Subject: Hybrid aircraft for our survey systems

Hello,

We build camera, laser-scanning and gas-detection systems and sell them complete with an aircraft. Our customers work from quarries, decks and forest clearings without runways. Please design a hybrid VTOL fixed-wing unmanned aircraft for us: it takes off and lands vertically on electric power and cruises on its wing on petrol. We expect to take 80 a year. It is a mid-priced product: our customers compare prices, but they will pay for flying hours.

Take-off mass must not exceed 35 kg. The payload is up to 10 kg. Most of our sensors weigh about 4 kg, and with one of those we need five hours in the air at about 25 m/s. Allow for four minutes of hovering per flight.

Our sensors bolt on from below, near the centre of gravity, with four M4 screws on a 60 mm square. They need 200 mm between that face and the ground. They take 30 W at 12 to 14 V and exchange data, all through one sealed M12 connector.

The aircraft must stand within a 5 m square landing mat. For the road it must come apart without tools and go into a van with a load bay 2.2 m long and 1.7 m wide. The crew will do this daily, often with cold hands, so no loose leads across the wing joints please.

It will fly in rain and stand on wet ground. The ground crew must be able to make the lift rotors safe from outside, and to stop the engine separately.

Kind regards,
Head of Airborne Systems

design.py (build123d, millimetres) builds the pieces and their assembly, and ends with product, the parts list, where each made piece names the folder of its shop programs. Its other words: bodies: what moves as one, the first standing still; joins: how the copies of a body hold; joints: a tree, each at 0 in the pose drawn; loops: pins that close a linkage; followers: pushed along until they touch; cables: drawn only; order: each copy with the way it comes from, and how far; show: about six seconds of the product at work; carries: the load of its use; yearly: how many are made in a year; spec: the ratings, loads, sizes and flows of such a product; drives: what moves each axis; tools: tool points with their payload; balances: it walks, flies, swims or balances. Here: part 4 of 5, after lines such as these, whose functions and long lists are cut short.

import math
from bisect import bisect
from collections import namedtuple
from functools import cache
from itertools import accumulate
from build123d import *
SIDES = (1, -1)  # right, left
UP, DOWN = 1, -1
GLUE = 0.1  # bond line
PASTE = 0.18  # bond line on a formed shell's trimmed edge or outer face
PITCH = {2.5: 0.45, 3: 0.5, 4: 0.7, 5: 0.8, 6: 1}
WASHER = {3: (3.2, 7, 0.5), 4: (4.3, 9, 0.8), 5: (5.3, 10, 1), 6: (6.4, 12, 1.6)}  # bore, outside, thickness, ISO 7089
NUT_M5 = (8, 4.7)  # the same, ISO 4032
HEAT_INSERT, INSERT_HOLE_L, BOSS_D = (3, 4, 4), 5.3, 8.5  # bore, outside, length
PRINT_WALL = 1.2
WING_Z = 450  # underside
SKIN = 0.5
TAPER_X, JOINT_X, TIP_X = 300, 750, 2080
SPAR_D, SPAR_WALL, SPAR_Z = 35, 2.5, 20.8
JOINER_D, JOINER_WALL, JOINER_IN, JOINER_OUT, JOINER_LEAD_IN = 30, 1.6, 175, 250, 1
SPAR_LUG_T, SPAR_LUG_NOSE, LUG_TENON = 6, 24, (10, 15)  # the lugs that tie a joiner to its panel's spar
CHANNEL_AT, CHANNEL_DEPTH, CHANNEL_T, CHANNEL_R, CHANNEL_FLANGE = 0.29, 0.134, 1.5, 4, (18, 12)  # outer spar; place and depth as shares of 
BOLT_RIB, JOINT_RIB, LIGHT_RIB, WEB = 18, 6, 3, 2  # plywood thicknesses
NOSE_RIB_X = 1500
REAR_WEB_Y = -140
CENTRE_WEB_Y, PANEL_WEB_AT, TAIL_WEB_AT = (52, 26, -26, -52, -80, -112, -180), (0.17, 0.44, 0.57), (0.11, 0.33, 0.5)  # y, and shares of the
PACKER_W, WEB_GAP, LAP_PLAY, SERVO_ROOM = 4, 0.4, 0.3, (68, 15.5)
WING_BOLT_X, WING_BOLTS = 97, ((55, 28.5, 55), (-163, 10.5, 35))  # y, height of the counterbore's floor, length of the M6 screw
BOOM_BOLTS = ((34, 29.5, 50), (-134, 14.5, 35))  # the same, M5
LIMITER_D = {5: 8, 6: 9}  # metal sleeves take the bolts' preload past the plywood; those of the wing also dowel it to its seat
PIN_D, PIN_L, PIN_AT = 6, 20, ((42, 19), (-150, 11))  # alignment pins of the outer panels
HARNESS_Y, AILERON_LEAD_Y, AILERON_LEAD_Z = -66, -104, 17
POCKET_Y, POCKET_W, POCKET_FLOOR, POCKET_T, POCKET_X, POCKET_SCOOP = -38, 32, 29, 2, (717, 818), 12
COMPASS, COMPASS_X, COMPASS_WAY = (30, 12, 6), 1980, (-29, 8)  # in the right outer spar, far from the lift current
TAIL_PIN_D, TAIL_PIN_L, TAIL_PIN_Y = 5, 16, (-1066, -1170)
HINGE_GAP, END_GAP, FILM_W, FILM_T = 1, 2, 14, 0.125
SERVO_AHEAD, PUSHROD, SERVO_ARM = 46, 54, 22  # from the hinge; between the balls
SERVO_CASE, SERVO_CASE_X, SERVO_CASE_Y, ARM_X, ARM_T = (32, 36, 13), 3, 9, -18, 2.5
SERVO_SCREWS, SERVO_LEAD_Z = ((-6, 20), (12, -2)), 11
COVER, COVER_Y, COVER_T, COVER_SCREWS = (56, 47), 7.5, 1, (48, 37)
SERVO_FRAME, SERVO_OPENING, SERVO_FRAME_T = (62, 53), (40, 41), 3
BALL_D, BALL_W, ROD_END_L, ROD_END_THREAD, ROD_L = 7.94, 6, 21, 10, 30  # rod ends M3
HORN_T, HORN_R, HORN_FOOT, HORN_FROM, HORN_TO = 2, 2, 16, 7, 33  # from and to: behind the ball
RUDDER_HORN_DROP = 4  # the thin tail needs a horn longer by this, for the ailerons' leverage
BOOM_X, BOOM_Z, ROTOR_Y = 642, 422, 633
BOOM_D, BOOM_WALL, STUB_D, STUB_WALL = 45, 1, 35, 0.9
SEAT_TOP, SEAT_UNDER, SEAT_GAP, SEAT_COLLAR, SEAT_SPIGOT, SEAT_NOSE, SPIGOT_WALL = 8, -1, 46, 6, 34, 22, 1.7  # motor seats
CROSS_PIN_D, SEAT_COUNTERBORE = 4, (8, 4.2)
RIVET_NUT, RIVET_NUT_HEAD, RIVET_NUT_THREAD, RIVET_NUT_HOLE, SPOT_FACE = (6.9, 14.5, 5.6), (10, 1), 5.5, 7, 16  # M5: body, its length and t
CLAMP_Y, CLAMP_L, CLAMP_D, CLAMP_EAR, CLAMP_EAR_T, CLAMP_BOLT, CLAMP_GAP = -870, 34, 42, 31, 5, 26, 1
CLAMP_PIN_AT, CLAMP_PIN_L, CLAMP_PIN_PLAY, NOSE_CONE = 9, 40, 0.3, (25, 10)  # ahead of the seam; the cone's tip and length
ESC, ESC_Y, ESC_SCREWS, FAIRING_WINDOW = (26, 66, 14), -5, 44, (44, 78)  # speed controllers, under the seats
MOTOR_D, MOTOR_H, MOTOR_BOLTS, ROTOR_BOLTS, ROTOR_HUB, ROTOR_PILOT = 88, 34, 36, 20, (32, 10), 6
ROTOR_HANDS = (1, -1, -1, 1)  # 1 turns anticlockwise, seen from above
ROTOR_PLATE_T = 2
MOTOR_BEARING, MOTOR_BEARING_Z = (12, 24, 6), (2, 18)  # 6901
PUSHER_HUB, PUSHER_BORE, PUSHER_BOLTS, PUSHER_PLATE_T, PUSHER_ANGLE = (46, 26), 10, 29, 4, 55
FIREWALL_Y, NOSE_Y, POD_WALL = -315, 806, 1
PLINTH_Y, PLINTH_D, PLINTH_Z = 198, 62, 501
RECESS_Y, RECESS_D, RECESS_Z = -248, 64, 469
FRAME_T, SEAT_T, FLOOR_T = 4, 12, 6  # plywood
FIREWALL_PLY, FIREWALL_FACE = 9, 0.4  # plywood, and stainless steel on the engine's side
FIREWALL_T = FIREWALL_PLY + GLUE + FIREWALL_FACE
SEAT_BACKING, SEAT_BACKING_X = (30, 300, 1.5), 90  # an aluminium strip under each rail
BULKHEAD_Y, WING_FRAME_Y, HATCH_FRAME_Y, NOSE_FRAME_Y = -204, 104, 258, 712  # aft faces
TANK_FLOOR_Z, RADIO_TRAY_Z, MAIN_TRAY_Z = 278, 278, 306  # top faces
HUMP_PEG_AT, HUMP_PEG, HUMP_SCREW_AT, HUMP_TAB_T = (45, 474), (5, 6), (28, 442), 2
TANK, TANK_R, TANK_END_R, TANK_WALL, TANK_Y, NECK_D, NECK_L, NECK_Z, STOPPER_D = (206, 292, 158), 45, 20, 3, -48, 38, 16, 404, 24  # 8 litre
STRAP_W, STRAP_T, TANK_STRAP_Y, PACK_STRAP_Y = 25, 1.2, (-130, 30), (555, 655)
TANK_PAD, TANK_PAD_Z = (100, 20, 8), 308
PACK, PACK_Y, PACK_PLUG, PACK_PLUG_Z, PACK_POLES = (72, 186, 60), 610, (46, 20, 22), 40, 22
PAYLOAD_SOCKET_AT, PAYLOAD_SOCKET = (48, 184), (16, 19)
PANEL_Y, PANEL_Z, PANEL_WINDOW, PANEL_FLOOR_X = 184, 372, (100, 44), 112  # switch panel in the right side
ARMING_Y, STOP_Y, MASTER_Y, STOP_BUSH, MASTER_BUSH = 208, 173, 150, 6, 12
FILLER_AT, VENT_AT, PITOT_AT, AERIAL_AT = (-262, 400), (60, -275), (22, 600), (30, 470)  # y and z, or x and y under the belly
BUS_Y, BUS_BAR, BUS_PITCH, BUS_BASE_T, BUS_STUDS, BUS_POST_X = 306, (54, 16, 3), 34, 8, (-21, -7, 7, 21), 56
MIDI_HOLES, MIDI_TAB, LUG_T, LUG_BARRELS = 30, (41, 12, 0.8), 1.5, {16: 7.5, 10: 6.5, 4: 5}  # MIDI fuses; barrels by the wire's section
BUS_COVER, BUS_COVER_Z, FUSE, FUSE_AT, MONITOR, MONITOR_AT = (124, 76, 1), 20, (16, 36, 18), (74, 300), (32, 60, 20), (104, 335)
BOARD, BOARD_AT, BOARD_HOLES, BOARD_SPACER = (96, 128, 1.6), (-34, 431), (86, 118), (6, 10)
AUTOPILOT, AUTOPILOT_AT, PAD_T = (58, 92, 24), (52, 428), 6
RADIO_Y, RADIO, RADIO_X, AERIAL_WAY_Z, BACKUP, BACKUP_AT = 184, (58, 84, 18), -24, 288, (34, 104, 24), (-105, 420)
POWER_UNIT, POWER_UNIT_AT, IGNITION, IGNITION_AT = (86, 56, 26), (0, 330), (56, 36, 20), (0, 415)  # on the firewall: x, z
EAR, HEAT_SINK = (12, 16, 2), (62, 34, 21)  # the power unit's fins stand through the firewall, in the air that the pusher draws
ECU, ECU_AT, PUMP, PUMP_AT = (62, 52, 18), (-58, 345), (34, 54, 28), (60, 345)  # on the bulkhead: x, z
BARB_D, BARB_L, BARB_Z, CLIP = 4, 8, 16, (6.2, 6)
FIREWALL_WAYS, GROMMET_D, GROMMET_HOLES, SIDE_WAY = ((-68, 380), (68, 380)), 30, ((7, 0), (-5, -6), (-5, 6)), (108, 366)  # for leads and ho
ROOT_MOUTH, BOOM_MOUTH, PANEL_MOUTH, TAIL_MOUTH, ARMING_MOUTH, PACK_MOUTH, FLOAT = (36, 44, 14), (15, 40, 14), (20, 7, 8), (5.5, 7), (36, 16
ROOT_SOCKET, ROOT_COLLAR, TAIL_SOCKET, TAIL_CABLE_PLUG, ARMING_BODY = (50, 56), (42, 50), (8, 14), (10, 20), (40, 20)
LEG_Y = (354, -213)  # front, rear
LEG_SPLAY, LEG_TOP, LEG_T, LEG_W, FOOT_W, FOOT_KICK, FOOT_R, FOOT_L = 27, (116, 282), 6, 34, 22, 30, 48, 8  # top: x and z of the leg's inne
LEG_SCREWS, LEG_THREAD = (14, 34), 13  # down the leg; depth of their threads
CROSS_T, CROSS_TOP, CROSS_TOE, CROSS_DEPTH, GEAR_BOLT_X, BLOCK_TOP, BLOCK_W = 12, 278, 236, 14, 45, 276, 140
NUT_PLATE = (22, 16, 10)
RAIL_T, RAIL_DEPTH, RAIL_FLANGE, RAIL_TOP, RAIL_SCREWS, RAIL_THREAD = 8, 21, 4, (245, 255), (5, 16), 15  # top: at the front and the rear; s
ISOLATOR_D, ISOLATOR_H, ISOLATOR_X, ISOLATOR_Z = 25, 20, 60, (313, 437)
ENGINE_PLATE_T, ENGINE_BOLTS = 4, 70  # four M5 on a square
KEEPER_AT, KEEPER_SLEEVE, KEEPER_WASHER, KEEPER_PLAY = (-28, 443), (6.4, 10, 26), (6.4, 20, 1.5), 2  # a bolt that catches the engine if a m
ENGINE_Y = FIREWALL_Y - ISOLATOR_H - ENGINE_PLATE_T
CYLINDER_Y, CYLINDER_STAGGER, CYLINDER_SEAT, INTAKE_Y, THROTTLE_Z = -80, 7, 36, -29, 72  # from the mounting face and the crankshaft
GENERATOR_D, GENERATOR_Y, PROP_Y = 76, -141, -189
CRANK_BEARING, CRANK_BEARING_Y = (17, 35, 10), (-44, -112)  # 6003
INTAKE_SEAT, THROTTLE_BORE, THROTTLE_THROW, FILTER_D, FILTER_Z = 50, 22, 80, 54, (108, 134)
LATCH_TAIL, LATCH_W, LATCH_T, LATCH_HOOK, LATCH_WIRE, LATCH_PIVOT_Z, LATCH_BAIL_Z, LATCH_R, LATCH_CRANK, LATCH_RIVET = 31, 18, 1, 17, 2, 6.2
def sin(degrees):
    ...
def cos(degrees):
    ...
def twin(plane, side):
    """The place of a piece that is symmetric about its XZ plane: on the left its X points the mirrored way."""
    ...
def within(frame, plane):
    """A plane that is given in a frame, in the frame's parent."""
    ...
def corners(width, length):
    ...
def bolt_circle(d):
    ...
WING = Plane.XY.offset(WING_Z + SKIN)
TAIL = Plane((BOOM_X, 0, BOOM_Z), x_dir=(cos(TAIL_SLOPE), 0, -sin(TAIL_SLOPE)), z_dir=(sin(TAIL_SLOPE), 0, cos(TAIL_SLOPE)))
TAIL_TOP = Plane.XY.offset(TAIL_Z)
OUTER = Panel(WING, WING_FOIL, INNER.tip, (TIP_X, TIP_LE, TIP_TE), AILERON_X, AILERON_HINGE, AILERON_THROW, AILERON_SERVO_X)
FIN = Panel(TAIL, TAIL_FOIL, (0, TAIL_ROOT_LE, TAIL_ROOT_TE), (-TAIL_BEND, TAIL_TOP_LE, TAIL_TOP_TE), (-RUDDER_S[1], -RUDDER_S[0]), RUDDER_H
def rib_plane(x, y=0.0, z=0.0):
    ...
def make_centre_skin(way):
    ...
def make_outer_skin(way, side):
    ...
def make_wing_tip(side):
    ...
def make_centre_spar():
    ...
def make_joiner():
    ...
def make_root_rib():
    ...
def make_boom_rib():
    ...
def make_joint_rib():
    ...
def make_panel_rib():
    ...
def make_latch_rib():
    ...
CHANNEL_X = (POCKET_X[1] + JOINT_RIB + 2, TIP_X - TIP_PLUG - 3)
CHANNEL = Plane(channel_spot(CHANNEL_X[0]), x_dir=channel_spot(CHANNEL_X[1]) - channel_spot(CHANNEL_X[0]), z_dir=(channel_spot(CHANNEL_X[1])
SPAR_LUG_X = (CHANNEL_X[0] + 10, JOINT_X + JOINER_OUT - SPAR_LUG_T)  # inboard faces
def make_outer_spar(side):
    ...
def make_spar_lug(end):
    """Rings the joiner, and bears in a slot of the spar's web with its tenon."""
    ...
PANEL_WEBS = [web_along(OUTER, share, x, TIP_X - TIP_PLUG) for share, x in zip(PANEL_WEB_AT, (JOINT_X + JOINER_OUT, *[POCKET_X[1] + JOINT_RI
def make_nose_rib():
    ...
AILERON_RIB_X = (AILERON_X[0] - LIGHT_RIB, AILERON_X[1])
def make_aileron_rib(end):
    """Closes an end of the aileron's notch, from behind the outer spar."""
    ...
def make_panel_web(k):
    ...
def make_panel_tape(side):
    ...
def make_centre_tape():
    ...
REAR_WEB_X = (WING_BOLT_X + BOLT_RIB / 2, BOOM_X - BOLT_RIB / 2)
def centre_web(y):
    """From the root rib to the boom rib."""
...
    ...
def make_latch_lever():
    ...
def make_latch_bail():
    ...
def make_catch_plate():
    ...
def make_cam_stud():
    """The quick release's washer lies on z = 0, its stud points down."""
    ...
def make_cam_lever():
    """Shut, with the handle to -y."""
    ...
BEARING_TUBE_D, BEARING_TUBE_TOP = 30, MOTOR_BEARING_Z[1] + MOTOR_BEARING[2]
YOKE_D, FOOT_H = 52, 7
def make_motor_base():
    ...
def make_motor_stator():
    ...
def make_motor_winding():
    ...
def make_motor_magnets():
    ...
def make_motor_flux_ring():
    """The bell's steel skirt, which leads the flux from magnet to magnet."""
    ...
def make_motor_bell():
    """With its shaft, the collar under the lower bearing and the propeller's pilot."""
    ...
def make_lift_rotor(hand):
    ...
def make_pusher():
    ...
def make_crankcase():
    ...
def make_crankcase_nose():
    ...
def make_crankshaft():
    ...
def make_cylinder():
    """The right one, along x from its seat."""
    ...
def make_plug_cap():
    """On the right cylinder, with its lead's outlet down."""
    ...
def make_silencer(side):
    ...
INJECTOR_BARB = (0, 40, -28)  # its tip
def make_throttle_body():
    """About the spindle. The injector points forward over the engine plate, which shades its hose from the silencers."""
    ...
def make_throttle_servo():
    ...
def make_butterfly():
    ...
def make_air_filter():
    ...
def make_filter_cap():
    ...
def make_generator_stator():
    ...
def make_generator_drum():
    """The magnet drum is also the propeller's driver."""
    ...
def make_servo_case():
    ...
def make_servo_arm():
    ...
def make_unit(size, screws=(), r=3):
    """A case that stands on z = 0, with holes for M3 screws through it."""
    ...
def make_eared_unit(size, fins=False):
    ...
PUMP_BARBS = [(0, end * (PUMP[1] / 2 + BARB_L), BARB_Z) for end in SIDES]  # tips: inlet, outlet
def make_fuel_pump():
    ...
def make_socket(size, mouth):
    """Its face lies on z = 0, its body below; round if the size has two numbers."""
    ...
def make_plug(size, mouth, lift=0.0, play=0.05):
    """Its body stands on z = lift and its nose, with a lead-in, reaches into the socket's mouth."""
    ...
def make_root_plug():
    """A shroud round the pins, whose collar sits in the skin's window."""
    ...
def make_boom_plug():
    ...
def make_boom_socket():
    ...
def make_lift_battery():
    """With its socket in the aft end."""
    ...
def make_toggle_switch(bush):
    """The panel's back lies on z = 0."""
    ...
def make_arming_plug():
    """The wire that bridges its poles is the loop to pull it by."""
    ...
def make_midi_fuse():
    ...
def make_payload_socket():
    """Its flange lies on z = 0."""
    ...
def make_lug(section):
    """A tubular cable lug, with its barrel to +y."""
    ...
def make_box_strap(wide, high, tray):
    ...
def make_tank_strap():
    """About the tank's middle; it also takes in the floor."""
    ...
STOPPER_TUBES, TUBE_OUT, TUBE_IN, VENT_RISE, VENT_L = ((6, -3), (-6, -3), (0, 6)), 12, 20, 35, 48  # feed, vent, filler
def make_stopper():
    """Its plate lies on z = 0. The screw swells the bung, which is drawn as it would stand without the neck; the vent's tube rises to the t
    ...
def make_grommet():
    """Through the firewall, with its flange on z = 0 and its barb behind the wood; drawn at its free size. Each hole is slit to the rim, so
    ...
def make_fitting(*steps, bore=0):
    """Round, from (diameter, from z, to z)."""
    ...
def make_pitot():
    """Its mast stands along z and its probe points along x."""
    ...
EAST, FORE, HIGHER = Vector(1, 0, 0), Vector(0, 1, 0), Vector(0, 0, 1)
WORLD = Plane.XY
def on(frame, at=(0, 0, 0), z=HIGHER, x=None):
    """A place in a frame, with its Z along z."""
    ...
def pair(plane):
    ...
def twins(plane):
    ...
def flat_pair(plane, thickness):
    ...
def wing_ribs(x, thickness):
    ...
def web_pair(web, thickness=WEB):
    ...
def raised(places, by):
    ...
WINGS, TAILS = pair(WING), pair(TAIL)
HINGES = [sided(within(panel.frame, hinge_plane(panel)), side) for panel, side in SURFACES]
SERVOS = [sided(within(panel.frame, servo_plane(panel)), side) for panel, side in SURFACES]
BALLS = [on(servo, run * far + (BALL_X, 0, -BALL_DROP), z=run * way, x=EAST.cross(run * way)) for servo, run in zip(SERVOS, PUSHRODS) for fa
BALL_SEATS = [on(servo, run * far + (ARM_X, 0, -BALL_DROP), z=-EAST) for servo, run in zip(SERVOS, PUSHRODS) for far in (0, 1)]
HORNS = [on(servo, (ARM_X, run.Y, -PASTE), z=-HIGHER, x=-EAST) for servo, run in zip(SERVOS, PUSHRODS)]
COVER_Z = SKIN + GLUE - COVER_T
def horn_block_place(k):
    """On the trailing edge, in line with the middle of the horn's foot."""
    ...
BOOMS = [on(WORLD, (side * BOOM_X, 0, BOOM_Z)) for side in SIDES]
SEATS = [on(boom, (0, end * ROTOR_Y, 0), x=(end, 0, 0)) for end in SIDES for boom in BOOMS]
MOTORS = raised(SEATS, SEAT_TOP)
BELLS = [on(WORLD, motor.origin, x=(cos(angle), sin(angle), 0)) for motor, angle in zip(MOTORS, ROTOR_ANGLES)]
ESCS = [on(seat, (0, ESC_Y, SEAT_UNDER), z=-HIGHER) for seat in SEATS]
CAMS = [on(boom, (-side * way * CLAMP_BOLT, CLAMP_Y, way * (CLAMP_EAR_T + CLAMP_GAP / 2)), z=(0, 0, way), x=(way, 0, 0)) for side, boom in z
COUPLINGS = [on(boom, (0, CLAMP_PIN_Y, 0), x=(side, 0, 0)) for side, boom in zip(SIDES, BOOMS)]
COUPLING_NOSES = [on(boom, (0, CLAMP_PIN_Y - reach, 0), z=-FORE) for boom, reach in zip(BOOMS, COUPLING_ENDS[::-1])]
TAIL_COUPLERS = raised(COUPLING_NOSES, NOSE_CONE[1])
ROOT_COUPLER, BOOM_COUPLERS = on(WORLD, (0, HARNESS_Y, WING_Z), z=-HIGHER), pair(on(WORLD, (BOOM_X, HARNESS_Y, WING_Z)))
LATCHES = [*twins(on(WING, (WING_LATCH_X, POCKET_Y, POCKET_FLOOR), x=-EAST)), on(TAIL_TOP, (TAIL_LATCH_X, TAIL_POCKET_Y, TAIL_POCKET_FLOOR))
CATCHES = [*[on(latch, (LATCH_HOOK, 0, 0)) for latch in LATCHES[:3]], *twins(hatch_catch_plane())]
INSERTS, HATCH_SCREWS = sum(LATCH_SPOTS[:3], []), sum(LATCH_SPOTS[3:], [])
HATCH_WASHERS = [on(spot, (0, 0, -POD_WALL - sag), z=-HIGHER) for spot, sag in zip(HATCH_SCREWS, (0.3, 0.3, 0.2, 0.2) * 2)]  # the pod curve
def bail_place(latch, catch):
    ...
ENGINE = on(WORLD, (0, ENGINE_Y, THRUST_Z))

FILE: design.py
CYLINDERS = [on(ENGINE, (side * CYLINDER_SEAT, CYLINDER_Y + side * CYLINDER_STAGGER, 0), x=(side, 0, 0)) for side in SIDES]
THROTTLE = on(ENGINE, (0, INTAKE_Y, THROTTLE_Z))
CRANK_BEARINGS = [on(ENGINE, (0, y, 0), z=-FORE) for y in CRANK_BEARING_Y]
PUSHER = on(ENGINE, (0, PROP_Y - PUSHER_HUB[1], 0), z=FORE, x=(cos(PUSHER_ANGLE), 0, sin(PUSHER_ANGLE)))
CRANK = on(ENGINE, z=(-sin(PUSHER_ANGLE), 0, cos(PUSHER_ANGLE)), x=(cos(PUSHER_ANGLE), 0, sin(PUSHER_ANGLE)))
MOUNTS = [on(WORLD, (x, FIREWALL_Y, z), z=-FORE) for x, z in ISOLATORS]
MOUNT_WASHERS = raised(MOUNTS, ISOLATOR_H + ENGINE_PLATE_T)
KEEPER = on(WORLD, (KEEPER_AT[0], FIREWALL_Y, KEEPER_AT[1]), z=-FORE)
NUT_PLATES = [
    *[on(WORLD, (side * WING_BOLT_X, y, WING_Z - SEAT_T - SEAT_BACKING[2] - NUT_PLATE[2]), x=FORE) for y, _, _ in WING_BOLTS for side in SIDES],
    *[on(WORLD, (side * GEAR_BOLT_X, y, BLOCK_TOP)) for y in LEG_Y for side in SIDES],
    *raised([*MOUNTS, KEEPER], -FIREWALL_T - NUT_PLATE[2]),
]
UNIT_INSERTS, HUMP_INSERT = [on(WORLD, (x, FIREWALL_Y + FIREWALL_T, z), z=FORE) for x, z in UNIT_SCREWS], on(WORLD, (HUMP_SCREW_AT[0], FIREWALL_Y, HUMP_SCREW_AT[1]), z=-FORE)

GROMMETS = [on(WORLD, (x, FIREWALL_Y, z), z=-FORE, x=(x, 0, 0)) for x, z in FIREWALL_WAYS]  # left, right
ON_FIREWALL = [on(WORLD, (x, FIREWALL_Y + FIREWALL_T, z), z=FORE, x=-EAST) for x, z in (POWER_UNIT_AT, IGNITION_AT)]
ON_BULKHEAD = [on(WORLD, (x, BULKHEAD_Y, z), z=-FORE) for x, z in (ECU_AT, PUMP_AT)]
TANK_PLACE = on(WORLD, (0, TANK_Y, TANK_FLOOR_Z + TANK[2] / 2))
NECK = on(WORLD, (0, TANK_Y - TANK[1] / 2 - NECK_L, NECK_Z), z=-FORE)
CLUNK = on(WORLD, (0, TANK_Y - 60, TANK_FLOOR_Z + TANK_WALL + 7), z=-FORE)
RADIO_TRAY, MAIN_TRAY = Plane.XY.offset(RADIO_TRAY_Z), Plane.XY.offset(MAIN_TRAY_Z)
RADIO_PLACE, BACKUP_PLACE = on(RADIO_TRAY, (RADIO_X, RADIO_Y, 0)), on(MAIN_TRAY, (*BACKUP_AT, 0))
PACKS = [on(MAIN_TRAY, (side * (PACKS_W - PACK[0]) / 2, PACK_Y, 0)) for side in SIDES]
PACK_SOCKETS = [on(pack, (0, -PACK[1] / 2, PACK_PLUG_Z), z=-FORE) for pack in PACKS]
BUS = on(MAIN_TRAY, (0, BUS_Y, 0))
BUS_BARS = [on(MAIN_TRAY, (0, BUS_Y + end * BUS_PITCH / 2, BUS_BASE_T), x=(end, 0, 0)) for end in SIDES]  # minus, plus
FEED_FUSES = [on(BUS, (x - math.copysign(MIDI_HOLES / 2, x), y, BUS_TOP)) for x, y in FEED_NUTS]
MINUS_STUDS, PLUS_STUDS = ([on(bar, (x, 0, BUS_BAR[2])) for x in BUS_STUDS] for bar in BUS_BARS)
PACK_LUGS, CHARGER_LUG = [MINUS_STUDS[2], PLUS_STUDS[1]], MINUS_STUDS[1]
FEED_LUGS = [MINUS_STUDS[3], MINUS_STUDS[0], *[on(BUS, (*at, BUS_TOP + MIDI_TAB[2]), x=-EAST) for at in FEED_NUTS]]  # minus right and left, plus right and left
STUD_SCREWS = [*raised([*PACK_LUGS, CHARGER_LUG, *FEED_LUGS], LUG_T), *raised(PLUS_STUDS[::3], MIDI_TAB[2]), PLUS_STUDS[2]]
BOARD_PLACE = on(MAIN_TRAY, (*BOARD_AT, BOARD_SPACER[1]))
ARMING = on(WORLD, (PANEL_FLOOR_X + 2, ARMING_Y, PANEL_Z), z=EAST)
STOP_SWITCH, MASTER_SWITCH = (on(WORLD, (PANEL_FLOOR_X - 2, y, PANEL_Z), z=EAST, x=HIGHER) for y in (STOP_Y, MASTER_Y))
FILLER, VENT, PITOT, AERIAL, PAYLOAD_PORT = side_spot(*FILLER_AT), *[belly_spot(*at) for at in (VENT_AT, PITOT_AT, AERIAL_AT, PAYLOAD_SOCKET_AT)]
BARBS = {
    "pickup": on(CLUNK, (0, 0, BARB_L)), "feed inside": on(NECK, (*STOPPER_TUBES[0], -TUBE_IN), z=-HIGHER),
    **{name: on(NECK, (*at, TUBE_OUT)) for name, at in zip(("feed", "vent tube", "filler tube"), STOPPER_TUBES)},
    **{name: on(ON_BULKHEAD[1], tip, z=way) for name, tip, way in zip(("pump in", "pump out"), PUMP_BARBS, (FORE, -FORE))},
    "injector": on(THROTTLE, INJECTOR_BARB, z=-HIGHER), "vent": on(VENT, (0, 0, -4 - BARB_L), z=-HIGHER), "filler": on(FILLER, (0, 0, -10 - BARB_L), z=-HIGHER),
}  # tips
LEGS = [twin(leg_plane(y), side) for y in LEG_Y for side in SIDES]
GEAR_BOLTS = [on(WORLD, (side * GEAR_BOLT_X, y, cross_under(y)), z=-HIGHER) for y in LEG_Y for side in SIDES]
GEAR_BOLT_L = (55, 45)
WING_SEATS = [on(WING, (side * WING_BOLT_X, y, floor)) for y, floor, _ in WING_BOLTS for side in SIDES]
BOOM_SEATS = [on(WING, (side * BOOM_X, y, floor)) for y, floor, _ in BOOM_BOLTS for side in SIDES]
WING_LIMITER_L, BOOM_LIMITER_L = [floor + SKIN + SEAT_T for _, floor, _ in WING_BOLTS], [floor + SKIN for _, floor, _ in BOOM_BOLTS]
PANEL_COUPLERS = twins(on(WING, (JOINT_X, AILERON_LEAD_Y, AILERON_LEAD_Z), z=EAST))
COMPASS_PLACE = on(within(WING, CHANNEL), (COMPASS_X - CHANNEL_X[0], 12.5, CHANNEL_T))


def under(frame, spots, depth):
    """Places of screws that come up through so much under a frame."""
    return [on(frame, (x, y, -depth), z=-HIGHER) for x, y in spots]


def over(frame, spots, height):
    return [on(frame, (x, y, height)) for x, y in spots]


def each(places, piece):
    return [place.location * piece for place in places]

if __name__ == "__main__":
    assembly = Compound(children=[
        # Pod
        *each([WORLD], make_pod_half(1)),  # Pod half right
        *each([WORLD], make_pod_half(-1)),  # Pod half left
        *each([WORLD], make_keel_tape()),  # Keel seam tape
        *each([WORLD], make_hump()),  # Hump
        *each([WORLD], make_plinth()),  # Antenna plinth
        *each([WORLD], make_switch_panel()),  # Switch panel
        *each([frame_plane(FIREWALL_Y, FIREWALL_T)], make_firewall()),  # Firewall
        *each([frame_plane(FIREWALL_Y, FIREWALL_FACE)], make_firewall_face()),  # Firewall face
        *each([frame_plane(BULKHEAD_Y, FRAME_T)], make_bulkhead()),  # Bulkhead
        *each([frame_plane(WING_FRAME_Y, FRAME_T)], make_wing_frame()),  # Wing frame
        *each([frame_plane(HATCH_FRAME_Y, FRAME_T)], make_hatch_frame()),  # Hatch frame
        *each([frame_plane(LEG_FRAME_Y, FRAME_T)], make_leg_frame()),  # Leg frame
        *each([frame_plane(NOSE_FRAME_Y, FRAME_T)], make_nose_frame()),  # Nose frame
        *each([Plane.XY.offset(WING_Z - SEAT_T)], make_wing_seat()),  # Wing seat
        *each(flat_pair(on(WORLD, (SEAT_BACKING_X, 0, WING_Z - SEAT_T - SEAT_BACKING[2])), SEAT_BACKING[2]), make_seat_backing()),  # Seat backing
        *each([Plane.XY.offset(TANK_FLOOR_Z - FLOOR_T)], make_tank_floor()),  # Tank floor
        *each([RADIO_TRAY.offset(-FRAME_T)], make_radio_tray()),  # Radio tray
        *each([MAIN_TRAY.offset(-FRAME_T)], make_main_tray()),  # Main tray
        *each([SILL_PLANE], make_sill()),  # Sill
        *each([GASKET_PLANE], make_gasket()),  # Hatch gasket
        *each([WORLD], make_lip(HATCH_SEAM)),  # Hatch lip
        *each([WORLD], make_lip_tape(HATCH_SEAM)),  # Hatch lip tape
        *each([WORLD], make_lip(WING_SEAM)),  # Wing lip
        *each([WORLD], make_lip_tape(WING_SEAM)),  # Wing lip tape
        *each([WORLD], make_hatch()),  # Hatch
        *each([RIM_PLANE], make_hatch_rim()),  # Hatch rim
        *each([FORMER_PLANE], make_hatch_former()),  # Hatch former
        *each([on(RIM_PLANE, (0, TONGUE_AT, 0))], make_tongue()),  # Hatch tongue
        *each(NUT_PLATES, make_nut_plate()),  # Nut plate
        # Landing gear
        *each([frame_plane(LEG_Y[0] - CROSS_T / 2, CROSS_T)], make_cross_member(LEG_Y[0])),  # Front cross member
        *each([frame_plane(LEG_Y[1] - CROSS_T / 2, CROSS_T)], make_cross_member(LEG_Y[1])),  # Rear cross member
        *each([frame_plane(LEG_Y[0] - BOLT_RIB / 2, BOLT_RIB)], make_leg_block(LEG_Y[0])),  # Front leg block
        *each([frame_plane(LEG_Y[1] - BOLT_RIB / 2, BOLT_RIB)], make_leg_block(LEG_Y[1])),  # Rear leg block
        *each(LEGS, make_leg()),  # Leg
        *each([on(leg, (x, 0, LEG_T)) for leg in LEGS for x in LEG_SCREWS], make_button_screw(5, 16)),  # Leg screw
        *each(flat_pair(rib_plane(RAIL_X - RAIL_T / 2), RAIL_T), make_belly_rail()),  # Belly rail
        *each([on(WORLD, (x, y + end * CROSS_T / 2, z), z=FORE * end) for y, end in zip(LEG_Y, SIDES) for x, z in rail_screws(y)], make_cap_screw(4, 25)),  # Rail screw
        *each(raised(GEAR_BOLTS[:2], WASHER[6][2]), make_cap_screw(6, GEAR_BOLT_L[0])),  # Front gear bolt
        *each(raised(GEAR_BOLTS[2:], WASHER[6][2]), make_cap_screw(6, GEAR_BOLT_L[1])),  # Rear gear bolt
        *each(GEAR_BOLTS, make_ring(*WASHER[6])),  # Gear washer
        # Fuel
        *each([TANK_PLACE], make_tank()),  # Fuel tank
        *each([on(TANK_PLACE, (0, y - TANK_Y, 0)) for y in TANK_STRAP_Y], make_tank_strap()),  # Tank strap
        *each([on(WORLD, (0, y, TANK_PAD_Z), z=way) for y, way in zip(BAY_Y, (FORE, -FORE))], make_tank_pad()),  # Tank pad
        *each([NECK], make_stopper()),  # Tank stopper
        *each([CLUNK], make_fitting((14, -18, 0), (BARB_D, 0, BARB_L), bore=2.5)),  # Fuel pickup
        *each(ON_BULKHEAD[1:], make_fuel_pump()),  # Fuel pump
        *each(ON_BULKHEAD[1:], make_box_strap(PUMP[0], PUMP[2], FRAME_T)),  # Pump strap
        *each([FILLER], make_fitting((BARB_D, -10 - BARB_L, -8), (12, -8, 0), (17, 0, 2.5), bore=2.5)),  # Filler valve
        *each([VENT], make_fitting((BARB_D, -4 - BARB_L, 8), (8, -4, 0), (14, 0, 2), bore=2.5)),  # Vent nipple
        *each(BARBS.values(), make_hose_clip()),  # Hose clip
        # Engine
        *each(GROMMETS, make_grommet()),  # Firewall grommet
        *each([frame_plane(ENGINE_Y, ENGINE_PLATE_T)], make_engine_plate()),  # Engine plate
        *each([*[on(mount, (0, 0, ISOLATOR_H), z=-HIGHER) for mount in MOUNTS], *MOUNTS], make_isolator_plate()),  # Isolator plate
        *each(MOUNTS, make_isolator_rubber()),  # Isolator rubber
        *each(MOUNT_WASHERS, make_ring(*WASHER[6])),  # Isolator washer
        *each(raised(MOUNT_WASHERS, WASHER[6][2]), make_lock_nut(6)),  # Isolator nut
        *each([KEEPER], make_ring(*KEEPER_SLEEVE)),  # Keeper sleeve
        *each([KEEPER.offset(KEEPER_SLEEVE[2])], make_ring(*KEEPER_WASHER)),  # Keeper washer
        *each([KEEPER.offset(KEEPER_SLEEVE[2] + KEEPER_WASHER[2])], make_cap_screw(6, GEAR_BOLT_L[1])),  # Keeper bolt
        *each([on(ENGINE, (x, ENGINE_PLATE_T, z), z=FORE) for x, z in corners(ENGINE_BOLTS, ENGINE_BOLTS)], make_cap_screw(5, 12)),  # Engine screw
        *each([ENGINE], make_crankcase()),  # Crankcase
        *each([ENGINE], make_crankcase_nose()),  # Crankcase nose
        *each([CRANK], make_crankshaft()),  # Crankshaft
        *each(CRANK_BEARINGS, make_bearing_ring(CRANK_BEARING, True)),  # Crank bearing outer ring
        *each(CRANK_BEARINGS, make_bearing_ring(CRANK_BEARING, False)),  # Crank bearing inner ring
        *each(CYLINDERS, make_cylinder()),  # Cylinder
        *each(CYLINDERS, make_plug_cap()),  # Spark plug cap
        *each([ENGINE], make_silencer(1)),  # Silencer right
        *each([ENGINE], make_silencer(-1)),  # Silencer left
        *each([THROTTLE], make_throttle_body()),  # Throttle body
        *each([THROTTLE], make_throttle_servo()),  # Throttle servo
        *each([THROTTLE], make_butterfly()),  # Butterfly
        *each([on(ENGINE, (0, INTAKE_Y, FILTER_Z[0]))], make_air_filter()),  # Air filter
        *each([on(ENGINE, (0, INTAKE_Y, FILTER_Z[1]))], make_filter_cap()),  # Air filter cap
        *each([ENGINE], make_generator_stator()),  # Generator stator
        *each([CRANK], make_generator_drum()),  # Generator drum
        *each([PUSHER], make_pusher()),  # Pusher propeller
        *each([PUSHER.offset(-PUSHER_PLATE_T)], make_pusher_plate()),  # Pusher plate
        *each(under(PUSHER, bolt_circle(PUSHER_BOLTS), PUSHER_PLATE_T), make_cap_screw(4, 40)),  # Pusher screw
        # Electrics in the pod
        *each(ON_FIREWALL[:1], make_eared_unit(POWER_UNIT, fins=True)),  # Power unit
        *each(ON_FIREWALL[1:], make_eared_unit(IGNITION)),  # Ignition unit
        *each([*UNIT_INSERTS, HUMP_INSERT], make_wood_insert()),  # Firewall insert
        *each([*raised(UNIT_INSERTS, EAR[2]), HUMP_INSERT.offset(HUMP_TAB_T)], make_button_screw(4, 10)),  # Firewall screw
        *each(ON_BULKHEAD[:1], make_unit(ECU)),  # Engine controller
        *each(ON_BULKHEAD[:1], make_box_strap(ECU[0], ECU[2], FRAME_T)),  # Controller strap
        *each([RADIO_PLACE], make_unit(RADIO)),  # Data radio
        *each([RADIO_PLACE], make_box_strap(RADIO[0], RADIO[2], FRAME_T)),  # Radio strap
        *each([BACKUP_PLACE], make_unit(BACKUP)),  # Backup battery
        *each([BACKUP_PLACE], make_box_strap(BACKUP[0], BACKUP[2], FRAME_T)),  # Backup strap
        *each(PACKS, make_lift_battery()),  # Lift battery
        *each(PACK_SOCKETS, make_plug(PACK_PLUG, PACK_MOUTH)),  # Battery plug
        *each([on(MAIN_TRAY, (0, y, 0)) for y in PACK_STRAP_Y], make_box_strap(PACKS_W, PACK[2], FRAME_T)),  # Battery strap
        *each([BUS], make_bus_base()),  # Bus base
        *each([*over(BUS, BUS_NUTS, BUS_BASE_T - NUT_M5[1]), *over(BUS, FEED_NUTS, BUS_TOP - NUT_M5[1])], make_nut(5, *NUT_M5)),  # Bus nut
        *each(BUS_BARS, make_bus_bar()),  # Bus bar
        *each([BUS.offset(BUS_COVER_Z)], make_bus_cover()),  # Bus cover
        *each(over(BUS, BUS_POSTS, BUS_COVER_Z + BUS_COVER[2]), make_tapping_screw(2.9, 9.5)),  # Bus screw
        *each(FEED_FUSES, make_midi_fuse()),  # Feeder fuse
        *each(PACK_LUGS, make_lug(16)),  # Cable lug
        *each(FEED_LUGS, make_lug(10)),  # Feeder lug
        *each([CHARGER_LUG], make_lug(4)),  # Charger lug
        *each(STUD_SCREWS, make_button_screw(5, 10)),  # Lug screw
        *each([on(MAIN_TRAY, (*FUSE_AT, 0))], make_unit(FUSE)),  # Charge fuse
        *each([on(MAIN_TRAY, (*MONITOR_AT, 0))], make_unit(MONITOR)),  # Battery monitor
        *each([BOARD_PLACE], make_power_board()),  # Power board
        *each(over(MAIN_TRAY, BOARD_SCREWS, 0), make_ring(3, *BOARD_SPACER)),  # Board spacer
        *each(over(MAIN_TRAY, BOARD_SCREWS, BOARD_SPACER[1] + BOARD[2]), make_button_screw(3, 6)),  # Board screw
        *each(under(MAIN_TRAY, BOARD_SCREWS, FRAME_T), make_button_screw(3, 8)),  # Tray screw
        *each([on(MAIN_TRAY, (*AUTOPILOT_AT, 0))], make_damping_pad()),  # Damping pad
        *each([on(MAIN_TRAY, (*AUTOPILOT_AT, PAD_T))], make_unit(AUTOPILOT, r=5)),  # Autopilot
        *each([on(WORLD, (0, y, z - PRINT_WALL - 5)) for y, z in ((PLINTH_Y, PLINTH_Z), (RECESS_Y, RECESS_Z))], make_unit((25, 25, 5))),  # Satellite antenna
        *each([AERIAL], make_fitting((8, -10, 0), (14, 0, 8), (9, 8, 60))),  # Radio aerial
        *each([PITOT], make_pitot()),  # Airspeed probe
        *each([PAYLOAD_PORT], make_payload_socket()),  # Payload socket
        *each([ARMING], make_socket((*ARMING_BODY, 30), ARMING_MOUTH)),  # Arming socket
        *each([ARMING], make_arming_plug()),  # Arming plug
        *each([STOP_SWITCH], make_toggle_switch(STOP_BUSH)),  # Engine stop switch
        *each([STOP_SWITCH.offset(2)], make_nut(STOP_BUSH, 8, 2)),  # Switch nut
        *each([MASTER_SWITCH], make_toggle_switch(MASTER_BUSH)),  # Master switch
        *each([MASTER_SWITCH.offset(2)], make_nut(MASTER_BUSH, 14, 2.5)),  # Master switch nut
        *each([ROOT_COUPLER], make_plug((*ROOT_SOCKET, 12), ROOT_MOUTH, play=FLOAT)),  # Root socket
        # Centre wing
        *each([WING], make_centre_skin(UP)),  # Centre upper skin
        *each([WING], make_centre_skin(DOWN)),  # Centre lower skin
        *each([WORLD], make_wing_fairing()),  # Wing fairing
        *each([WORLD], make_hump_nose()),  # Hump nose
        *each([on(WING, (-JOINT_X, 0, SPAR_Z), z=EAST)], make_centre_spar()),  # Centre spar
        *each(wing_ribs(WING_BOLT_X - BOLT_RIB / 2, BOLT_RIB), make_root_rib()),  # Root rib
        *each(wing_ribs(BOOM_X - BOLT_RIB / 2, BOLT_RIB), make_boom_rib()),  # Boom rib
        *each(wing_ribs(JOINT_X - JOINT_RIB, JOINT_RIB), make_joint_rib()),  # Joint rib
        *each(pair(on(WING, (sum(REAR_WEB_X) / 2, REAR_WEB_Y, GLUE), z=-FORE)), make_rear_web()),  # Rear web
        *each(web_pair(centre_web(CENTRE_WEB_Y[0])), make_centre_web(0)),  # Centre web A
        *each(web_pair(centre_web(CENTRE_WEB_Y[1])), make_centre_web(1)),  # Centre web B
        *each(web_pair(centre_web(CENTRE_WEB_Y[2])), make_centre_web(2)),  # Centre web C
        *each(web_pair(centre_web(CENTRE_WEB_Y[3])), make_centre_web(3)),  # Centre web D
        *each(web_pair(centre_web(CENTRE_WEB_Y[4])), make_centre_web(4)),  # Centre web E
        *each(web_pair(centre_web(CENTRE_WEB_Y[5])), make_centre_web(5)),  # Centre web F
        *each(web_pair(centre_web(CENTRE_WEB_Y[6])), make_centre_web(6)),  # Centre web G
        *each(web_pair(centre_web(0), PACKER_W), make_spar_packer()),  # Spar packer
        *each([WING], make_centre_tape()),  # Centre seam tape
        *each(WINGS[:1], make_catch_pocket(1)),  # Catch pocket right
        *each(WINGS[1:], make_catch_pocket(-1)),  # Catch pocket left
        *each([ROOT_COUPLER], make_root_plug()),  # Root plug
        *each(BOOM_COUPLERS, make_boom_plug()),  # Boom plug
        *each(PANEL_COUPLERS, make_socket((26, 12, 16), PANEL_MOUTH)),  # Panel socket
        *each(raised(WING_SEATS[:2], -WING_LIMITER_L[0]), make_limiter(6, WING_LIMITER_L[0])),  # Front wing limiter
        *each(raised(WING_SEATS[2:], -WING_LIMITER_L[1]), make_limiter(6, WING_LIMITER_L[1])),  # Rear wing limiter
        *each(raised(BOOM_SEATS[:2], -BOOM_LIMITER_L[0]), make_limiter(5, BOOM_LIMITER_L[0])),  # Front boom limiter
        *each(raised(BOOM_SEATS[2:], -BOOM_LIMITER_L[1]), make_limiter(5, BOOM_LIMITER_L[1])),  # Rear boom limiter
        *each(WING_SEATS, make_ring(*WASHER[6])),  # Wing bolt washer
        *each(raised(WING_SEATS[:2], WASHER[6][2]), make_cap_screw(6, WING_BOLTS[0][2])),  # Front wing bolt
        *each(raised(WING_SEATS[2:], WASHER[6][2]), make_cap_screw(6, WING_BOLTS[1][2])),  # Rear wing bolt
        # Outer panels
        *each(WINGS[:1], make_outer_skin(UP, 1)),  # Panel upper skin right
        *each(WINGS[1:], make_outer_skin(UP, -1)),  # Panel upper skin left
        *each(WINGS[:1], make_outer_skin(DOWN, 1)),  # Panel lower skin right
        *each(WINGS[1:], make_outer_skin(DOWN, -1)),  # Panel lower skin left
        *each(WINGS[:1], make_wing_tip(1)),  # Wing tip right
        *each(WINGS[1:], make_wing_tip(-1)),  # Wing tip left
        *each(pair(within(WING, CHANNEL))[:1], make_outer_spar(1)),  # Panel spar right
        *each(pair(within(WING, CHANNEL))[1:], make_outer_spar(-1)),  # Panel spar left
        *each(twins(on(WING, (JOINT_X - JOINER_IN, 0, SPAR_Z), z=EAST)), make_joiner()),  # Joiner
        *each(wing_ribs(JOINT_X, JOINT_RIB), make_panel_rib()),  # Panel rib
        *each(wing_ribs(POCKET_X[1], JOINT_RIB), make_latch_rib()),  # Latch rib
        *each(wing_ribs(SPAR_LUG_X[0], SPAR_LUG_T), make_spar_lug(0)),  # Inner spar lug
        *each(wing_ribs(SPAR_LUG_X[1], SPAR_LUG_T), make_spar_lug(1)),  # Outer spar lug
        *each(wing_ribs(NOSE_RIB_X, LIGHT_RIB), make_nose_rib()),  # Nose rib
        *each(wing_ribs(AILERON_RIB_X[0], LIGHT_RIB), make_aileron_rib(0)),  # Inner aileron rib
        *each(wing_ribs(AILERON_RIB_X[1], LIGHT_RIB), make_aileron_rib(1)),  # Outer aileron rib
        *each(flat_pair(within(WING, web_plane(OUTER)), WEB), make_hinge_web(OUTER)),  # Aileron web
        *each(web_pair(PANEL_WEBS[0]), make_panel_web(0)),  # Panel web A
        *each(web_pair(PANEL_WEBS[1]), make_panel_web(1)),  # Panel web B
        *each(web_pair(PANEL_WEBS[2]), make_panel_web(2)),  # Panel web C
        *each(WINGS[:1], make_panel_tape(1)),  # Panel seam tape right
        *each(WINGS[1:], make_panel_tape(-1)),  # Panel seam tape left
        *each([COMPASS_PLACE], make_unit(COMPASS, r=1.5)),  # Compass
        *each(WINGS[:1], make_latch_pocket(1)),  # Latch pocket right
        *each(WINGS[1:], make_latch_pocket(-1)),  # Latch pocket left
        *each([twin(on(WING, (JOINT_X + JOINT_RIB + 2, y, z), z=-EAST), side) for side in SIDES for y, z in PIN_AT], make_dowel(PIN_D, PIN_L)),  # Alignment pin
        *each(PANEL_COUPLERS, make_plug((26, 12, 14), PANEL_MOUTH, play=FLOAT)),  # Panel plug
        *each(HINGES[:1], make_surface_tray(OUTER, 1)),  # Aileron tray right
        *each(HINGES[1:2], make_surface_tray(OUTER, -1)),  # Aileron tray left
        *each(map(horn_block_place, (0, 1)), make_horn_block(OUTER)),  # Aileron horn block
        *each(flat_pair(HINGES[0].offset(-SKIN), SKIN), make_surface_skin(OUTER)),  # Aileron skin
        *each(flat_pair(HINGES[0].offset(PASTE), FILM_T), make_hinge_film(OUTER)),  # Aileron hinge film
        # Tail
        *each(TAILS[:1], make_tail_skin(UP, 1)),  # Tail upper skin right
        *each(TAILS[1:], make_tail_skin(UP, -1)),  # Tail upper skin left
        *each(TAILS[:1], make_tail_skin(DOWN, 1)),  # Tail lower skin right
        *each(TAILS[1:], make_tail_skin(DOWN, -1)),  # Tail lower skin left
        *each(TAILS[:1], make_tail_root(1)),  # Tail root right
        *each(TAILS[1:], make_tail_root(-1)),  # Tail root left
        *each([TAIL_TOP], make_tail_end(1)),  # Tail end rib right
        *each([TAIL_TOP], make_tail_end(-1)),  # Tail end rib left
        *each(flat_pair(TAIL_SPAR, 0), make_tail_spar()),  # Tail spar
        *each(flat_pair(within(TAIL, rib_plane(TAIL_RIB_X)), LIGHT_RIB), make_tail_rib()),  # Tail rib
        *each(flat_pair(within(TAIL, web_plane(FIN)), WEB), make_hinge_web(FIN)),  # Ruddervator web
        *each(web_pair(TAIL_WEBS[0]), make_tail_web(0)),  # Tail web A
        *each(web_pair(TAIL_WEBS[1]), make_tail_web(1)),  # Tail web B
        *each(web_pair(TAIL_WEBS[2]), make_tail_web(2)),  # Tail web C
        *each(TAILS[:1], make_tail_tape(1)),  # Tail seam tape right
        *each(TAILS[1:], make_tail_tape(-1)),  # Tail seam tape left
        *each(flat_pair(TAIL, 0), make_tail_stub()),  # Tail stub
        *each([on(TAIL_TOP, (-TAIL_PIN_L / 2, y, 0), z=EAST) for y in TAIL_PIN_Y], make_dowel(TAIL_PIN_D, TAIL_PIN_L)),  # Tail pin
        *each(TAIL_COUPLERS, make_plug(TAIL_CABLE_PLUG, TAIL_MOUTH)),  # Tail plug
        *each(HINGES[2:3], make_surface_tray(FIN, 1)),  # Ruddervator tray right
        *each(HINGES[3:], make_surface_tray(FIN, -1)),  # Ruddervator tray left
        *each(map(horn_block_place, (2, 3)), make_horn_block(FIN)),  # Ruddervator horn block
        *each(flat_pair(HINGES[2].offset(-SKIN), SKIN), make_surface_skin(FIN)),  # Ruddervator skin
        *each(flat_pair(HINGES[2].offset(PASTE), FILM_T), make_hinge_film(FIN)),  # Ruddervator hinge film
        # Servos and their linkages
        *each([on(servo, (0, COVER_Y, SKIN + GLUE)) for servo in SERVOS], make_servo_frame()),  # Servo frame
        *each(raised(SERVOS, COVER_Z), make_servo_cover()),  # Servo cover
        *each([screw for servo in SERVOS for screw in under(on(servo, (0, COVER_Y, 0)), corners(*COVER_SCREWS), -COVER_Z)], make_button_screw(2.5, 4)),  # Cover screw
        *each([screw for servo in SERVOS for screw in under(servo, SERVO_SCREWS, -COVER_Z)], make_button_screw(2.5, 5)),  # Servo screw
        *each(SERVOS, make_servo_case()),  # Servo case
        *each(SERVOS, make_servo_arm()),  # Servo arm
        *each(HORNS[:2], make_horn()),  # Horn
        *each(HORNS[2:], make_horn(RUDDER_HORN_DROP)),  # Ruddervator horn
        *each(BALLS, make_rod_end_body()),  # Rod end
        *each(BALLS, make_rod_end_ball()),  # Rod end ball
        *each([ball.offset((ROD_L - PUSHROD) / 2) for ball in BALLS[::2]], make_threaded_rod(3, ROD_L)),  # Pushrod
        *each(raised(BALLS, -ROD_END_L - 1.5), make_nut(3, 5.5, 1.5)),  # Pushrod nut
        *each(BALL_SEATS, make_ring(*WASHER[3])),  # Ball washer
        *each(raised(BALL_SEATS, WASHER[3][2] + BALL_W), make_button_screw(3, 14)),  # Ball screw

        *each([on(seat, (0, 0, -t), z=-HIGHER) for seat, t in zip(BALL_SEATS, (ARM_T, HORN_T) * 4)], make_lock_nut(3)),  # Ball nut
        # Latches: wing right and left, tail, hatch right and left
        *each(LATCHES, make_latch_base()),  # Latch base
        *each(LATCHES, make_latch_lever()),  # Latch lever
        *each(map(bail_place, LATCHES, CATCHES), make_latch_bail()),  # Latch bail
        *each(CATCHES, make_catch_plate()),  # Catch plate
        *each(INSERTS, make_fitting((HEAT_INSERT[1], -HEAT_INSERT[2], 0), bore=HEAT_INSERT[0])),  # Latch insert
        *each(raised(INSERTS, LATCH_T), make_button_screw(3, 5)),  # Latch screw
        *each(raised(HATCH_SCREWS, LATCH_T), make_button_screw(3, 8)),  # Hatch latch screw
        *each(HATCH_WASHERS, make_ring(*WASHER[3])),  # Hatch latch washer
        *each(raised(HATCH_WASHERS, WASHER[3][2]), make_lock_nut(3)),  # Hatch latch nut
        # Booms
        *each(BOOMS, make_boom()),  # Boom
        *each(BOOMS, make_boom_saddle()),  # Boom saddle
        *each([on(boom, (0, y, SADDLE_TOP - RIVET_NUT_HEAD[1])) for y, _, _ in BOOM_BOLTS for boom in BOOMS], make_rivet_nut()),  # Boom insert
        *each(BOOM_SEATS, make_ring(*WASHER[5])),  # Boom bolt washer
        *each(raised(BOOM_SEATS[:2], WASHER[5][2]), make_cap_screw(5, BOOM_BOLTS[0][2])),  # Front boom bolt
        *each(raised(BOOM_SEATS[2:], WASHER[5][2]), make_cap_screw(5, BOOM_BOLTS[1][2])),  # Rear boom bolt
        *each(BOOM_COUPLERS, make_boom_socket()),  # Boom socket
        *each(BOOMS, make_boom_extension()),  # Boom extension
        *each(COUPLINGS, make_coupling()),  # Coupling
        *each(COUPLING_NOSES, make_coupling_nose()),  # Coupling nose
        *each(raised(COUPLINGS, -CLAMP_PIN_L / 2), make_dowel(CROSS_PIN_D, CLAMP_PIN_L)),  # Clamp pin
        *each(TAIL_COUPLERS, make_socket(TAIL_SOCKET, TAIL_MOUTH)),  # Tail socket
        *each([on(boom, (0, CLAMP_Y, 0), z=(0, -side, 0), x=(side * way, 0, 0)) for side, boom in zip(SIDES, BOOMS) for way in (UP, DOWN)], make_clamp_half()),  # Clamp half
        *each(CAMS, make_cam_stud()),  # Quick release stud
        *each(CAMS, make_cam_lever()),  # Quick release lever
        *each(SEATS[:2], make_motor_seat(False)),  # Front motor seat
        *each(SEATS[2:], make_motor_seat(True)),  # Rear motor seat
        *each([on(seat, (-BOOM_D / 2, -CROSS_PIN_Y, 0), z=EAST) for seat in SEATS], make_dowel(CROSS_PIN_D, BOOM_D)),  # Seat pin
        *each([on(seat, (-STUB_D / 2, CROSS_PIN_Y, 0), z=EAST) for seat in SEATS[2:]], make_dowel(CROSS_PIN_D, STUB_D)),  # Extension pin
        *each(SEATS[:2], make_motor_fairing(False)),  # Front motor fairing
        *each(SEATS[2:], make_motor_fairing(True)),  # Rear motor fairing
        *each(ESCS, make_unit(ESC, ESC_HOLES)),  # Speed controller
        *each([screw for esc in ESCS for screw in over(esc, ESC_HOLES, ESC[2])], make_cap_screw(3, 20)),  # Controller screw
        # Lift drives
        *each(MOTORS, make_motor_base()),  # Motor base
        *each(MOTORS, make_motor_stator()),  # Motor stator
        *each(MOTORS, make_motor_winding()),  # Motor winding
        *each([motor.offset(z) for motor in MOTORS for z in MOTOR_BEARING_Z], make_bearing_ring(MOTOR_BEARING, True)),  # Motor bearing outer ring
        *each([bell.offset(z) for bell in BELLS for z in MOTOR_BEARING_Z], make_bearing_ring(MOTOR_BEARING, False)),  # Motor bearing inner ring
        *each(BELLS, make_motor_bell()),  # Motor bell
        *each(BELLS, make_motor_flux_ring()),  # Motor flux ring
        *each(BELLS, make_motor_magnets()),  # Motor magnets
        *each([screw for seat in SEATS for screw in under(seat, bolt_circle(MOTOR_BOLTS), -SEAT_UNDER - SEAT_COUNTERBORE[1])], make_cap_screw(4, 10)),  # Motor screw
        *each([bell.offset(MOTOR_H) for bell, hand in zip(BELLS, ROTOR_HANDS) if hand > 0], make_lift_rotor(1)),  # Rotor anticlockwise
        *each([bell.offset(MOTOR_H) for bell, hand in zip(BELLS, ROTOR_HANDS) if hand < 0], make_lift_rotor(-1)),  # Rotor clockwise
        *each(raised(BELLS, MOTOR_H + ROTOR_HUB[1]), make_rotor_plate()),  # Rotor plate
        *each([screw for bell in BELLS for screw in over(bell, bolt_circle(ROTOR_BOLTS), MOTOR_H + ROTOR_HUB[1] + ROTOR_PLATE_T)], make_cap_screw(3, 20)),  # Rotor screw
    ])


# The product

GREY, BLACK = "#cfd0d2 paint", "black plastic"
HANDS = ("right", "left")
ROTORS = ("front right rotor", "front left rotor", "rear right rotor", "rear left rotor")
FLAPS = ("right aileron", "left aileron", "right ruddervator", "left ruddervator")
LOCKS = ("right wing latch", "left wing latch", "tail latch", "right hatch latch", "left hatch latch")
CLAMPS = ("right upper clamp", "right lower clamp", "left upper clamp", "left lower clamp")
CENTRE_WEB_NAMES, PANEL_WEB_NAMES, TAIL_WEB_NAMES = ([f"{part} web {letter}" for letter, _ in zip("ABCDEFG", webs)] for part, webs in (("Centre", CENTRE_WEB_Y), ("Panel", PANEL_WEBS), ("Tail", TAIL_WEBS)))
ROTOR_COPIES = ("Rotor anticlockwise-1", "Rotor clockwise-1", "Rotor clockwise-2", "Rotor anticlockwise-2")


def c(name, *numbers):
    """Copies by number; the first, if none is given."""
    return [f"{name}-{k}" for k in numbers or (1,)]


def nth(name, k, count=1):
    """The k-th set of so many copies, from 0."""
    return c(name, *range(k * count + 1, (k + 1) * count + 1))


def unit(k, *names):
    """The k-th copy of each, from 0."""
    return [f"{name}-{k + 1}" for name in names]


def first(*names):
    return unit(0, *names)


def xyz(v):
    return [round(x, 4) for x in Vector(v)]


def made(material, finish, *names, **more):
    return {name: {"folder": name.lower().replace(" ", "_"), "material": material, "finish": finish, **more} for name in names}


def both_hands(*names):
    return [f"{name} {hand}" for name in names for hand in HANDS]


def bought(what, material, finish, grams, **more):
    return {"bought": what, "material": material, "finish": finish, "grams": grams, **more}


def thread(d, start, end, male=False, pitch=None):
    return {"male": male, "d": d, "pitch": pitch or PITCH[d], "from": xyz(start), "to": xyz(end)}


def tapped(d, spots, z0, z1):
    return [thread(d, (x, y, z0), (x, y, z1)) for x, y in spots]


def boxed(what, grams):
    return bought(what, "aluminium", "black anodised", grams)


def strap(length, grams):
    return bought(f"hook-and-loop strap 25 x {length}", "nylon webbing", "black fabric", grams, flexible=True)


def limiter(d, length):
    return bought(f"compression limiter M{d}, {LIMITER_D[d]} x {length:g}, aluminium", "aluminium", "aluminium", round(length * d / 70, 1))


def seam_tape(grams):
    return bought("woven glass seam tape 0.25 thick, cut to size and laid in epoxy", "glass fabric", "#d8d8c4 fabric", grams, flexible=True)


LIFT_MOTOR = "brushless outrunner motor 7814, 150 KV, 12S, 3 kW, 95 A peak, IP55"
PETROL_ENGINE = "two-stroke opposed twin petrol engine 70 cc, 4.5 kW, injected, with silencers, 0.4 N m throttle servo and 500 W starter-generator"
WING_SERVO = "digital wing servo 13 mm, steel gears, 7.4 V, 2 N m, 60 deg in 0.15 s, IP67"
ROD_END = "female rod end M3, right-hand, bore 3, 2.4 kN"
LATCH = "toggle latch 50 x 18, wire bail, zinc steel, 300 N"
ISOLATOR = "rubber buffer mount 25 x 20 M6, two studs 18 mm, silicone"
QUICK_RELEASE = "quick release cam lever M4 x 12, throw 1, over centre, 1.5 kN"
# Screws that have no lock nut are set with thread glue where they run in metal.
STANDARD = {
    "ISO7380 M2.5x4": ["Cover screw"], "ISO7380 M2.5x5": ["Servo screw"], "ISO7380 M3x5": ["Latch screw"], "ISO7380 M3x6": ["Board screw"], "ISO7380 M3x8": ["Hatch latch screw", "Tray screw"], "ISO7380 M3x14": ["Ball screw"],
    "ISO7380 M4x10": ["Firewall screw"], "ISO7380 M5x10": ["Lug screw"], "ISO7380 M5x16": ["Leg screw"],
    "ISO4762 M3x20": ["Rotor screw", "Controller screw"], "ISO4762 M4x10": ["Motor screw"], "ISO4762 M4x25": ["Rail screw"], "ISO4762 M4x40": ["Pusher screw"], "ISO4762 M5x12": ["Engine screw"], f"ISO4762 M5x{BOOM_BOLTS[0][2]}": ["Front boom bolt"],
    f"ISO4762 M5x{BOOM_BOLTS[1][2]}": ["Rear boom bolt"],
    f"ISO4762 M6x{GEAR_BOLT_L[0]}": ["Front gear bolt"], f"ISO4762 M6x{GEAR_BOLT_L[1]}": ["Rear gear bolt", "Keeper bolt"],
    "TAPPING 2.9x9.5": ["Bus screw"], f"ROD M3x{ROD_L}": ["Pushrod"], "INSERT M3x4": ["Latch insert"],
    "ISO4035 M3": ["Pushrod nut"], "ISO4032 M5": ["Bus nut"], "ISO10511 M3": ["Ball nut", "Hatch latch nut"], "ISO7040 M6": ["Isolator nut"],
    "ISO7089 M3": ["Ball washer", "Hatch latch washer"], "ISO7089 M5": ["Boom bolt washer"], "ISO7089 M6": ["Gear washer", "Isolator washer", "Wing bolt washer"],
    f"ISO2338 {PIN_D}x{PIN_L}": ["Alignment pin"], f"ISO2338 {TAIL_PIN_D}x{TAIL_PIN_L}": ["Tail pin"], f"ISO2338 {CROSS_PIN_D}x{BOOM_D}": ["Seat pin"], f"ISO2338 {CROSS_PIN_D}x{STUB_D}": ["Extension pin"],
    f"ISO2338 {CROSS_PIN_D}x{CLAMP_PIN_L}": ["Clamp pin"],
}
PIECES = {
    **made("PC", GREY, "Hatch", "Hatch lip", "Wing lip", "Centre upper skin", "Centre lower skin", "Aileron skin", "Ruddervator skin",
           *both_hands("Pod half", "Panel upper skin", "Panel lower skin", "Aileron tray", "Tail upper skin", "Tail lower skin", "Ruddervator tray")),
    **made("PA12", GREY, "Hump", "Antenna plinth", "Switch panel", "Wing fairing", "Hump nose", "Front motor fairing", "Rear motor fairing", *both_hands("Wing tip", "Tail root")),
    **made("PA12", "dark grey plastic", "Hatch tongue", "Bus base", "Coupling nose", *both_hands("Catch pocket", "Latch pocket", "Tail end rib")),
    **made("plywood", "dark grey paint", "Firewall"),
    **made("stainless steel", "steel", "Firewall face"),
    **made("plywood", "birch", "Bulkhead", "Wing frame", "Hatch frame", "Leg frame", "Nose frame", "Wing seat", "Tank floor", "Radio tray", "Main tray", "Sill", "Hatch rim", "Hatch former", "Front leg block", "Rear leg block",
           "Root rib", "Boom rib", "Joint rib", "Rear web", "Panel rib", "Latch rib", "Nose rib", "Inner aileron rib", "Outer aileron rib", "Aileron web", "Aileron horn block", "Tail rib", "Ruddervator web", "Ruddervator horn block"),
    **made("foam", "#e6e2d2 plastic", "Spar packer", *CENTRE_WEB_NAMES, *PANEL_WEB_NAMES, *TAIL_WEB_NAMES),  # a rigid core foam, as in sandwich panels
    **made("PC", "clear", "Bus cover"),
    **made("foam", "black foam", "Damping pad", "Tank pad"),
    **made("PET", GREY.replace("paint", "plastic"), "Aileron hinge film", "Ruddervator hinge film", flexible=True),
    **made("HDPE", "white plastic", "Fuel tank"),
    **made("aluminium 7075-T6", "aluminium", "Centre spar", "Joiner", "Inner spar lug", "Outer spar lug", "Coupling", "Leg", "Front cross member", "Rear cross member", "Belly rail"),
    **made("aluminium 6061-T6", GREY, "Boom", "Boom saddle", "Boom extension", "Tail stub"),
    **made("aluminium 6061-T6", "aluminium", "Front motor seat", "Rear motor seat", threads=tapped(3, ESC_THREADS, SEAT_UNDER, SEAT_TOP)),
    **made("aluminium 6061-T6", "aluminium", "Seat backing", "Tail spar", *both_hands("Panel spar")),
    **made("aluminium 5052-H32", "black anodised", "Servo cover"),
    **made("aluminium 6061-T6", "black anodised", "Rotor plate", "Pusher plate", "Engine plate"),
    **made("aluminium 6061-T6", "black anodised", "Clamp half", threads=[thread(4, (CLAMP_BOLT, CLAMP_GAP / 2, 0), (CLAMP_BOLT, CLAMP_GAP / 2 + CLAMP_EAR_T, 0))]),
    **made("aluminium 5052-H32", GREY, "Horn", "Ruddervator horn"),
    **made("aluminium 6061-T6", "aluminium", "Nut plate", threads=tapped(6, [(0, 0)], 0, NUT_PLATE[2])),
    **made("aluminium 6061-T6", "aluminium", "Servo frame", threads=tapped(2.5, corners(*COVER_SCREWS), 0, SERVO_FRAME_T)),
    **made("copper", "tin", "Bus bar"),
    **made("FR4", "green", "Power board"),
    **{name: {"bought": size} for size, names in STANDARD.items() for name in names},
    **{f"{end} wing bolt": {"bought": f"ISO4762 M6x{bolt[2]}"} for end, bolt in zip(("Front", "Rear"), WING_BOLTS)},
    "Motor base": bought(LIFT_MOTOR, "aluminium", "black anodised", 48, threads=tapped(4, bolt_circle(MOTOR_BOLTS), 0, FOOT_H)),
    "Motor stator": bought(LIFT_MOTOR, "electrical steel", "dark grey steel", 150),
    "Motor winding": bought(LIFT_MOTOR, "copper", "#3a2a22 paint", 85),
    "Motor bearing outer ring": bought(LIFT_MOTOR, "bearing steel", "steel", 7),
    "Motor bearing inner ring": bought(LIFT_MOTOR, "bearing steel", "steel", 4),
    "Motor bell": bought(LIFT_MOTOR, "aluminium", "black anodised", 36, threads=tapped(3, bolt_circle(ROTOR_BOLTS), MOTOR_H, BEARING_TUBE_TOP + 1)),
    "Motor flux ring": bought(LIFT_MOTOR, "mild steel", "black paint", 49),
    "Motor magnets": bought(LIFT_MOTOR, "neodymium", "nickel", 50),
    "Rotor anticlockwise": bought("carbon propeller 26 x 11, anticlockwise", "carbon fibre", "#26262a plastic", 75),
    "Rotor clockwise": bought("carbon propeller 26 x 11, clockwise", "carbon fibre", "#26262a plastic", 75),
    "Speed controller": boxed("potted brushless speed controller 12S, 80 A, 120 A peak, IP67, for a cold plate", 70),
    "Crankcase nose": bought(PETROL_ENGINE, "aluminium", "aluminium", 110),
    "Crankcase": bought(PETROL_ENGINE, "aluminium", "black anodised", 370, threads=[thread(5, (x, 0, z), (x, -10, z)) for x, z in corners(ENGINE_BOLTS, ENGINE_BOLTS)]),
    "Crankshaft": bought(PETROL_ENGINE, "steel", "steel", 470),
    "Crank bearing outer ring": bought(PETROL_ENGINE, "bearing steel", "steel", 26),
    "Crank bearing inner ring": bought(PETROL_ENGINE, "bearing steel", "steel", 13),
    "Cylinder": bought(PETROL_ENGINE, "aluminium", "black paint", 330),
    "Spark plug cap": bought(PETROL_ENGINE, "steel", "black paint", 30),
    **{name: bought(PETROL_ENGINE, "aluminium", "black paint", 120) for name in both_hands("Silencer")},
    "Throttle body": bought(PETROL_ENGINE, "aluminium", "black anodised", 80),
    "Throttle servo": bought(PETROL_ENGINE, "aluminium", "black anodised", 25),
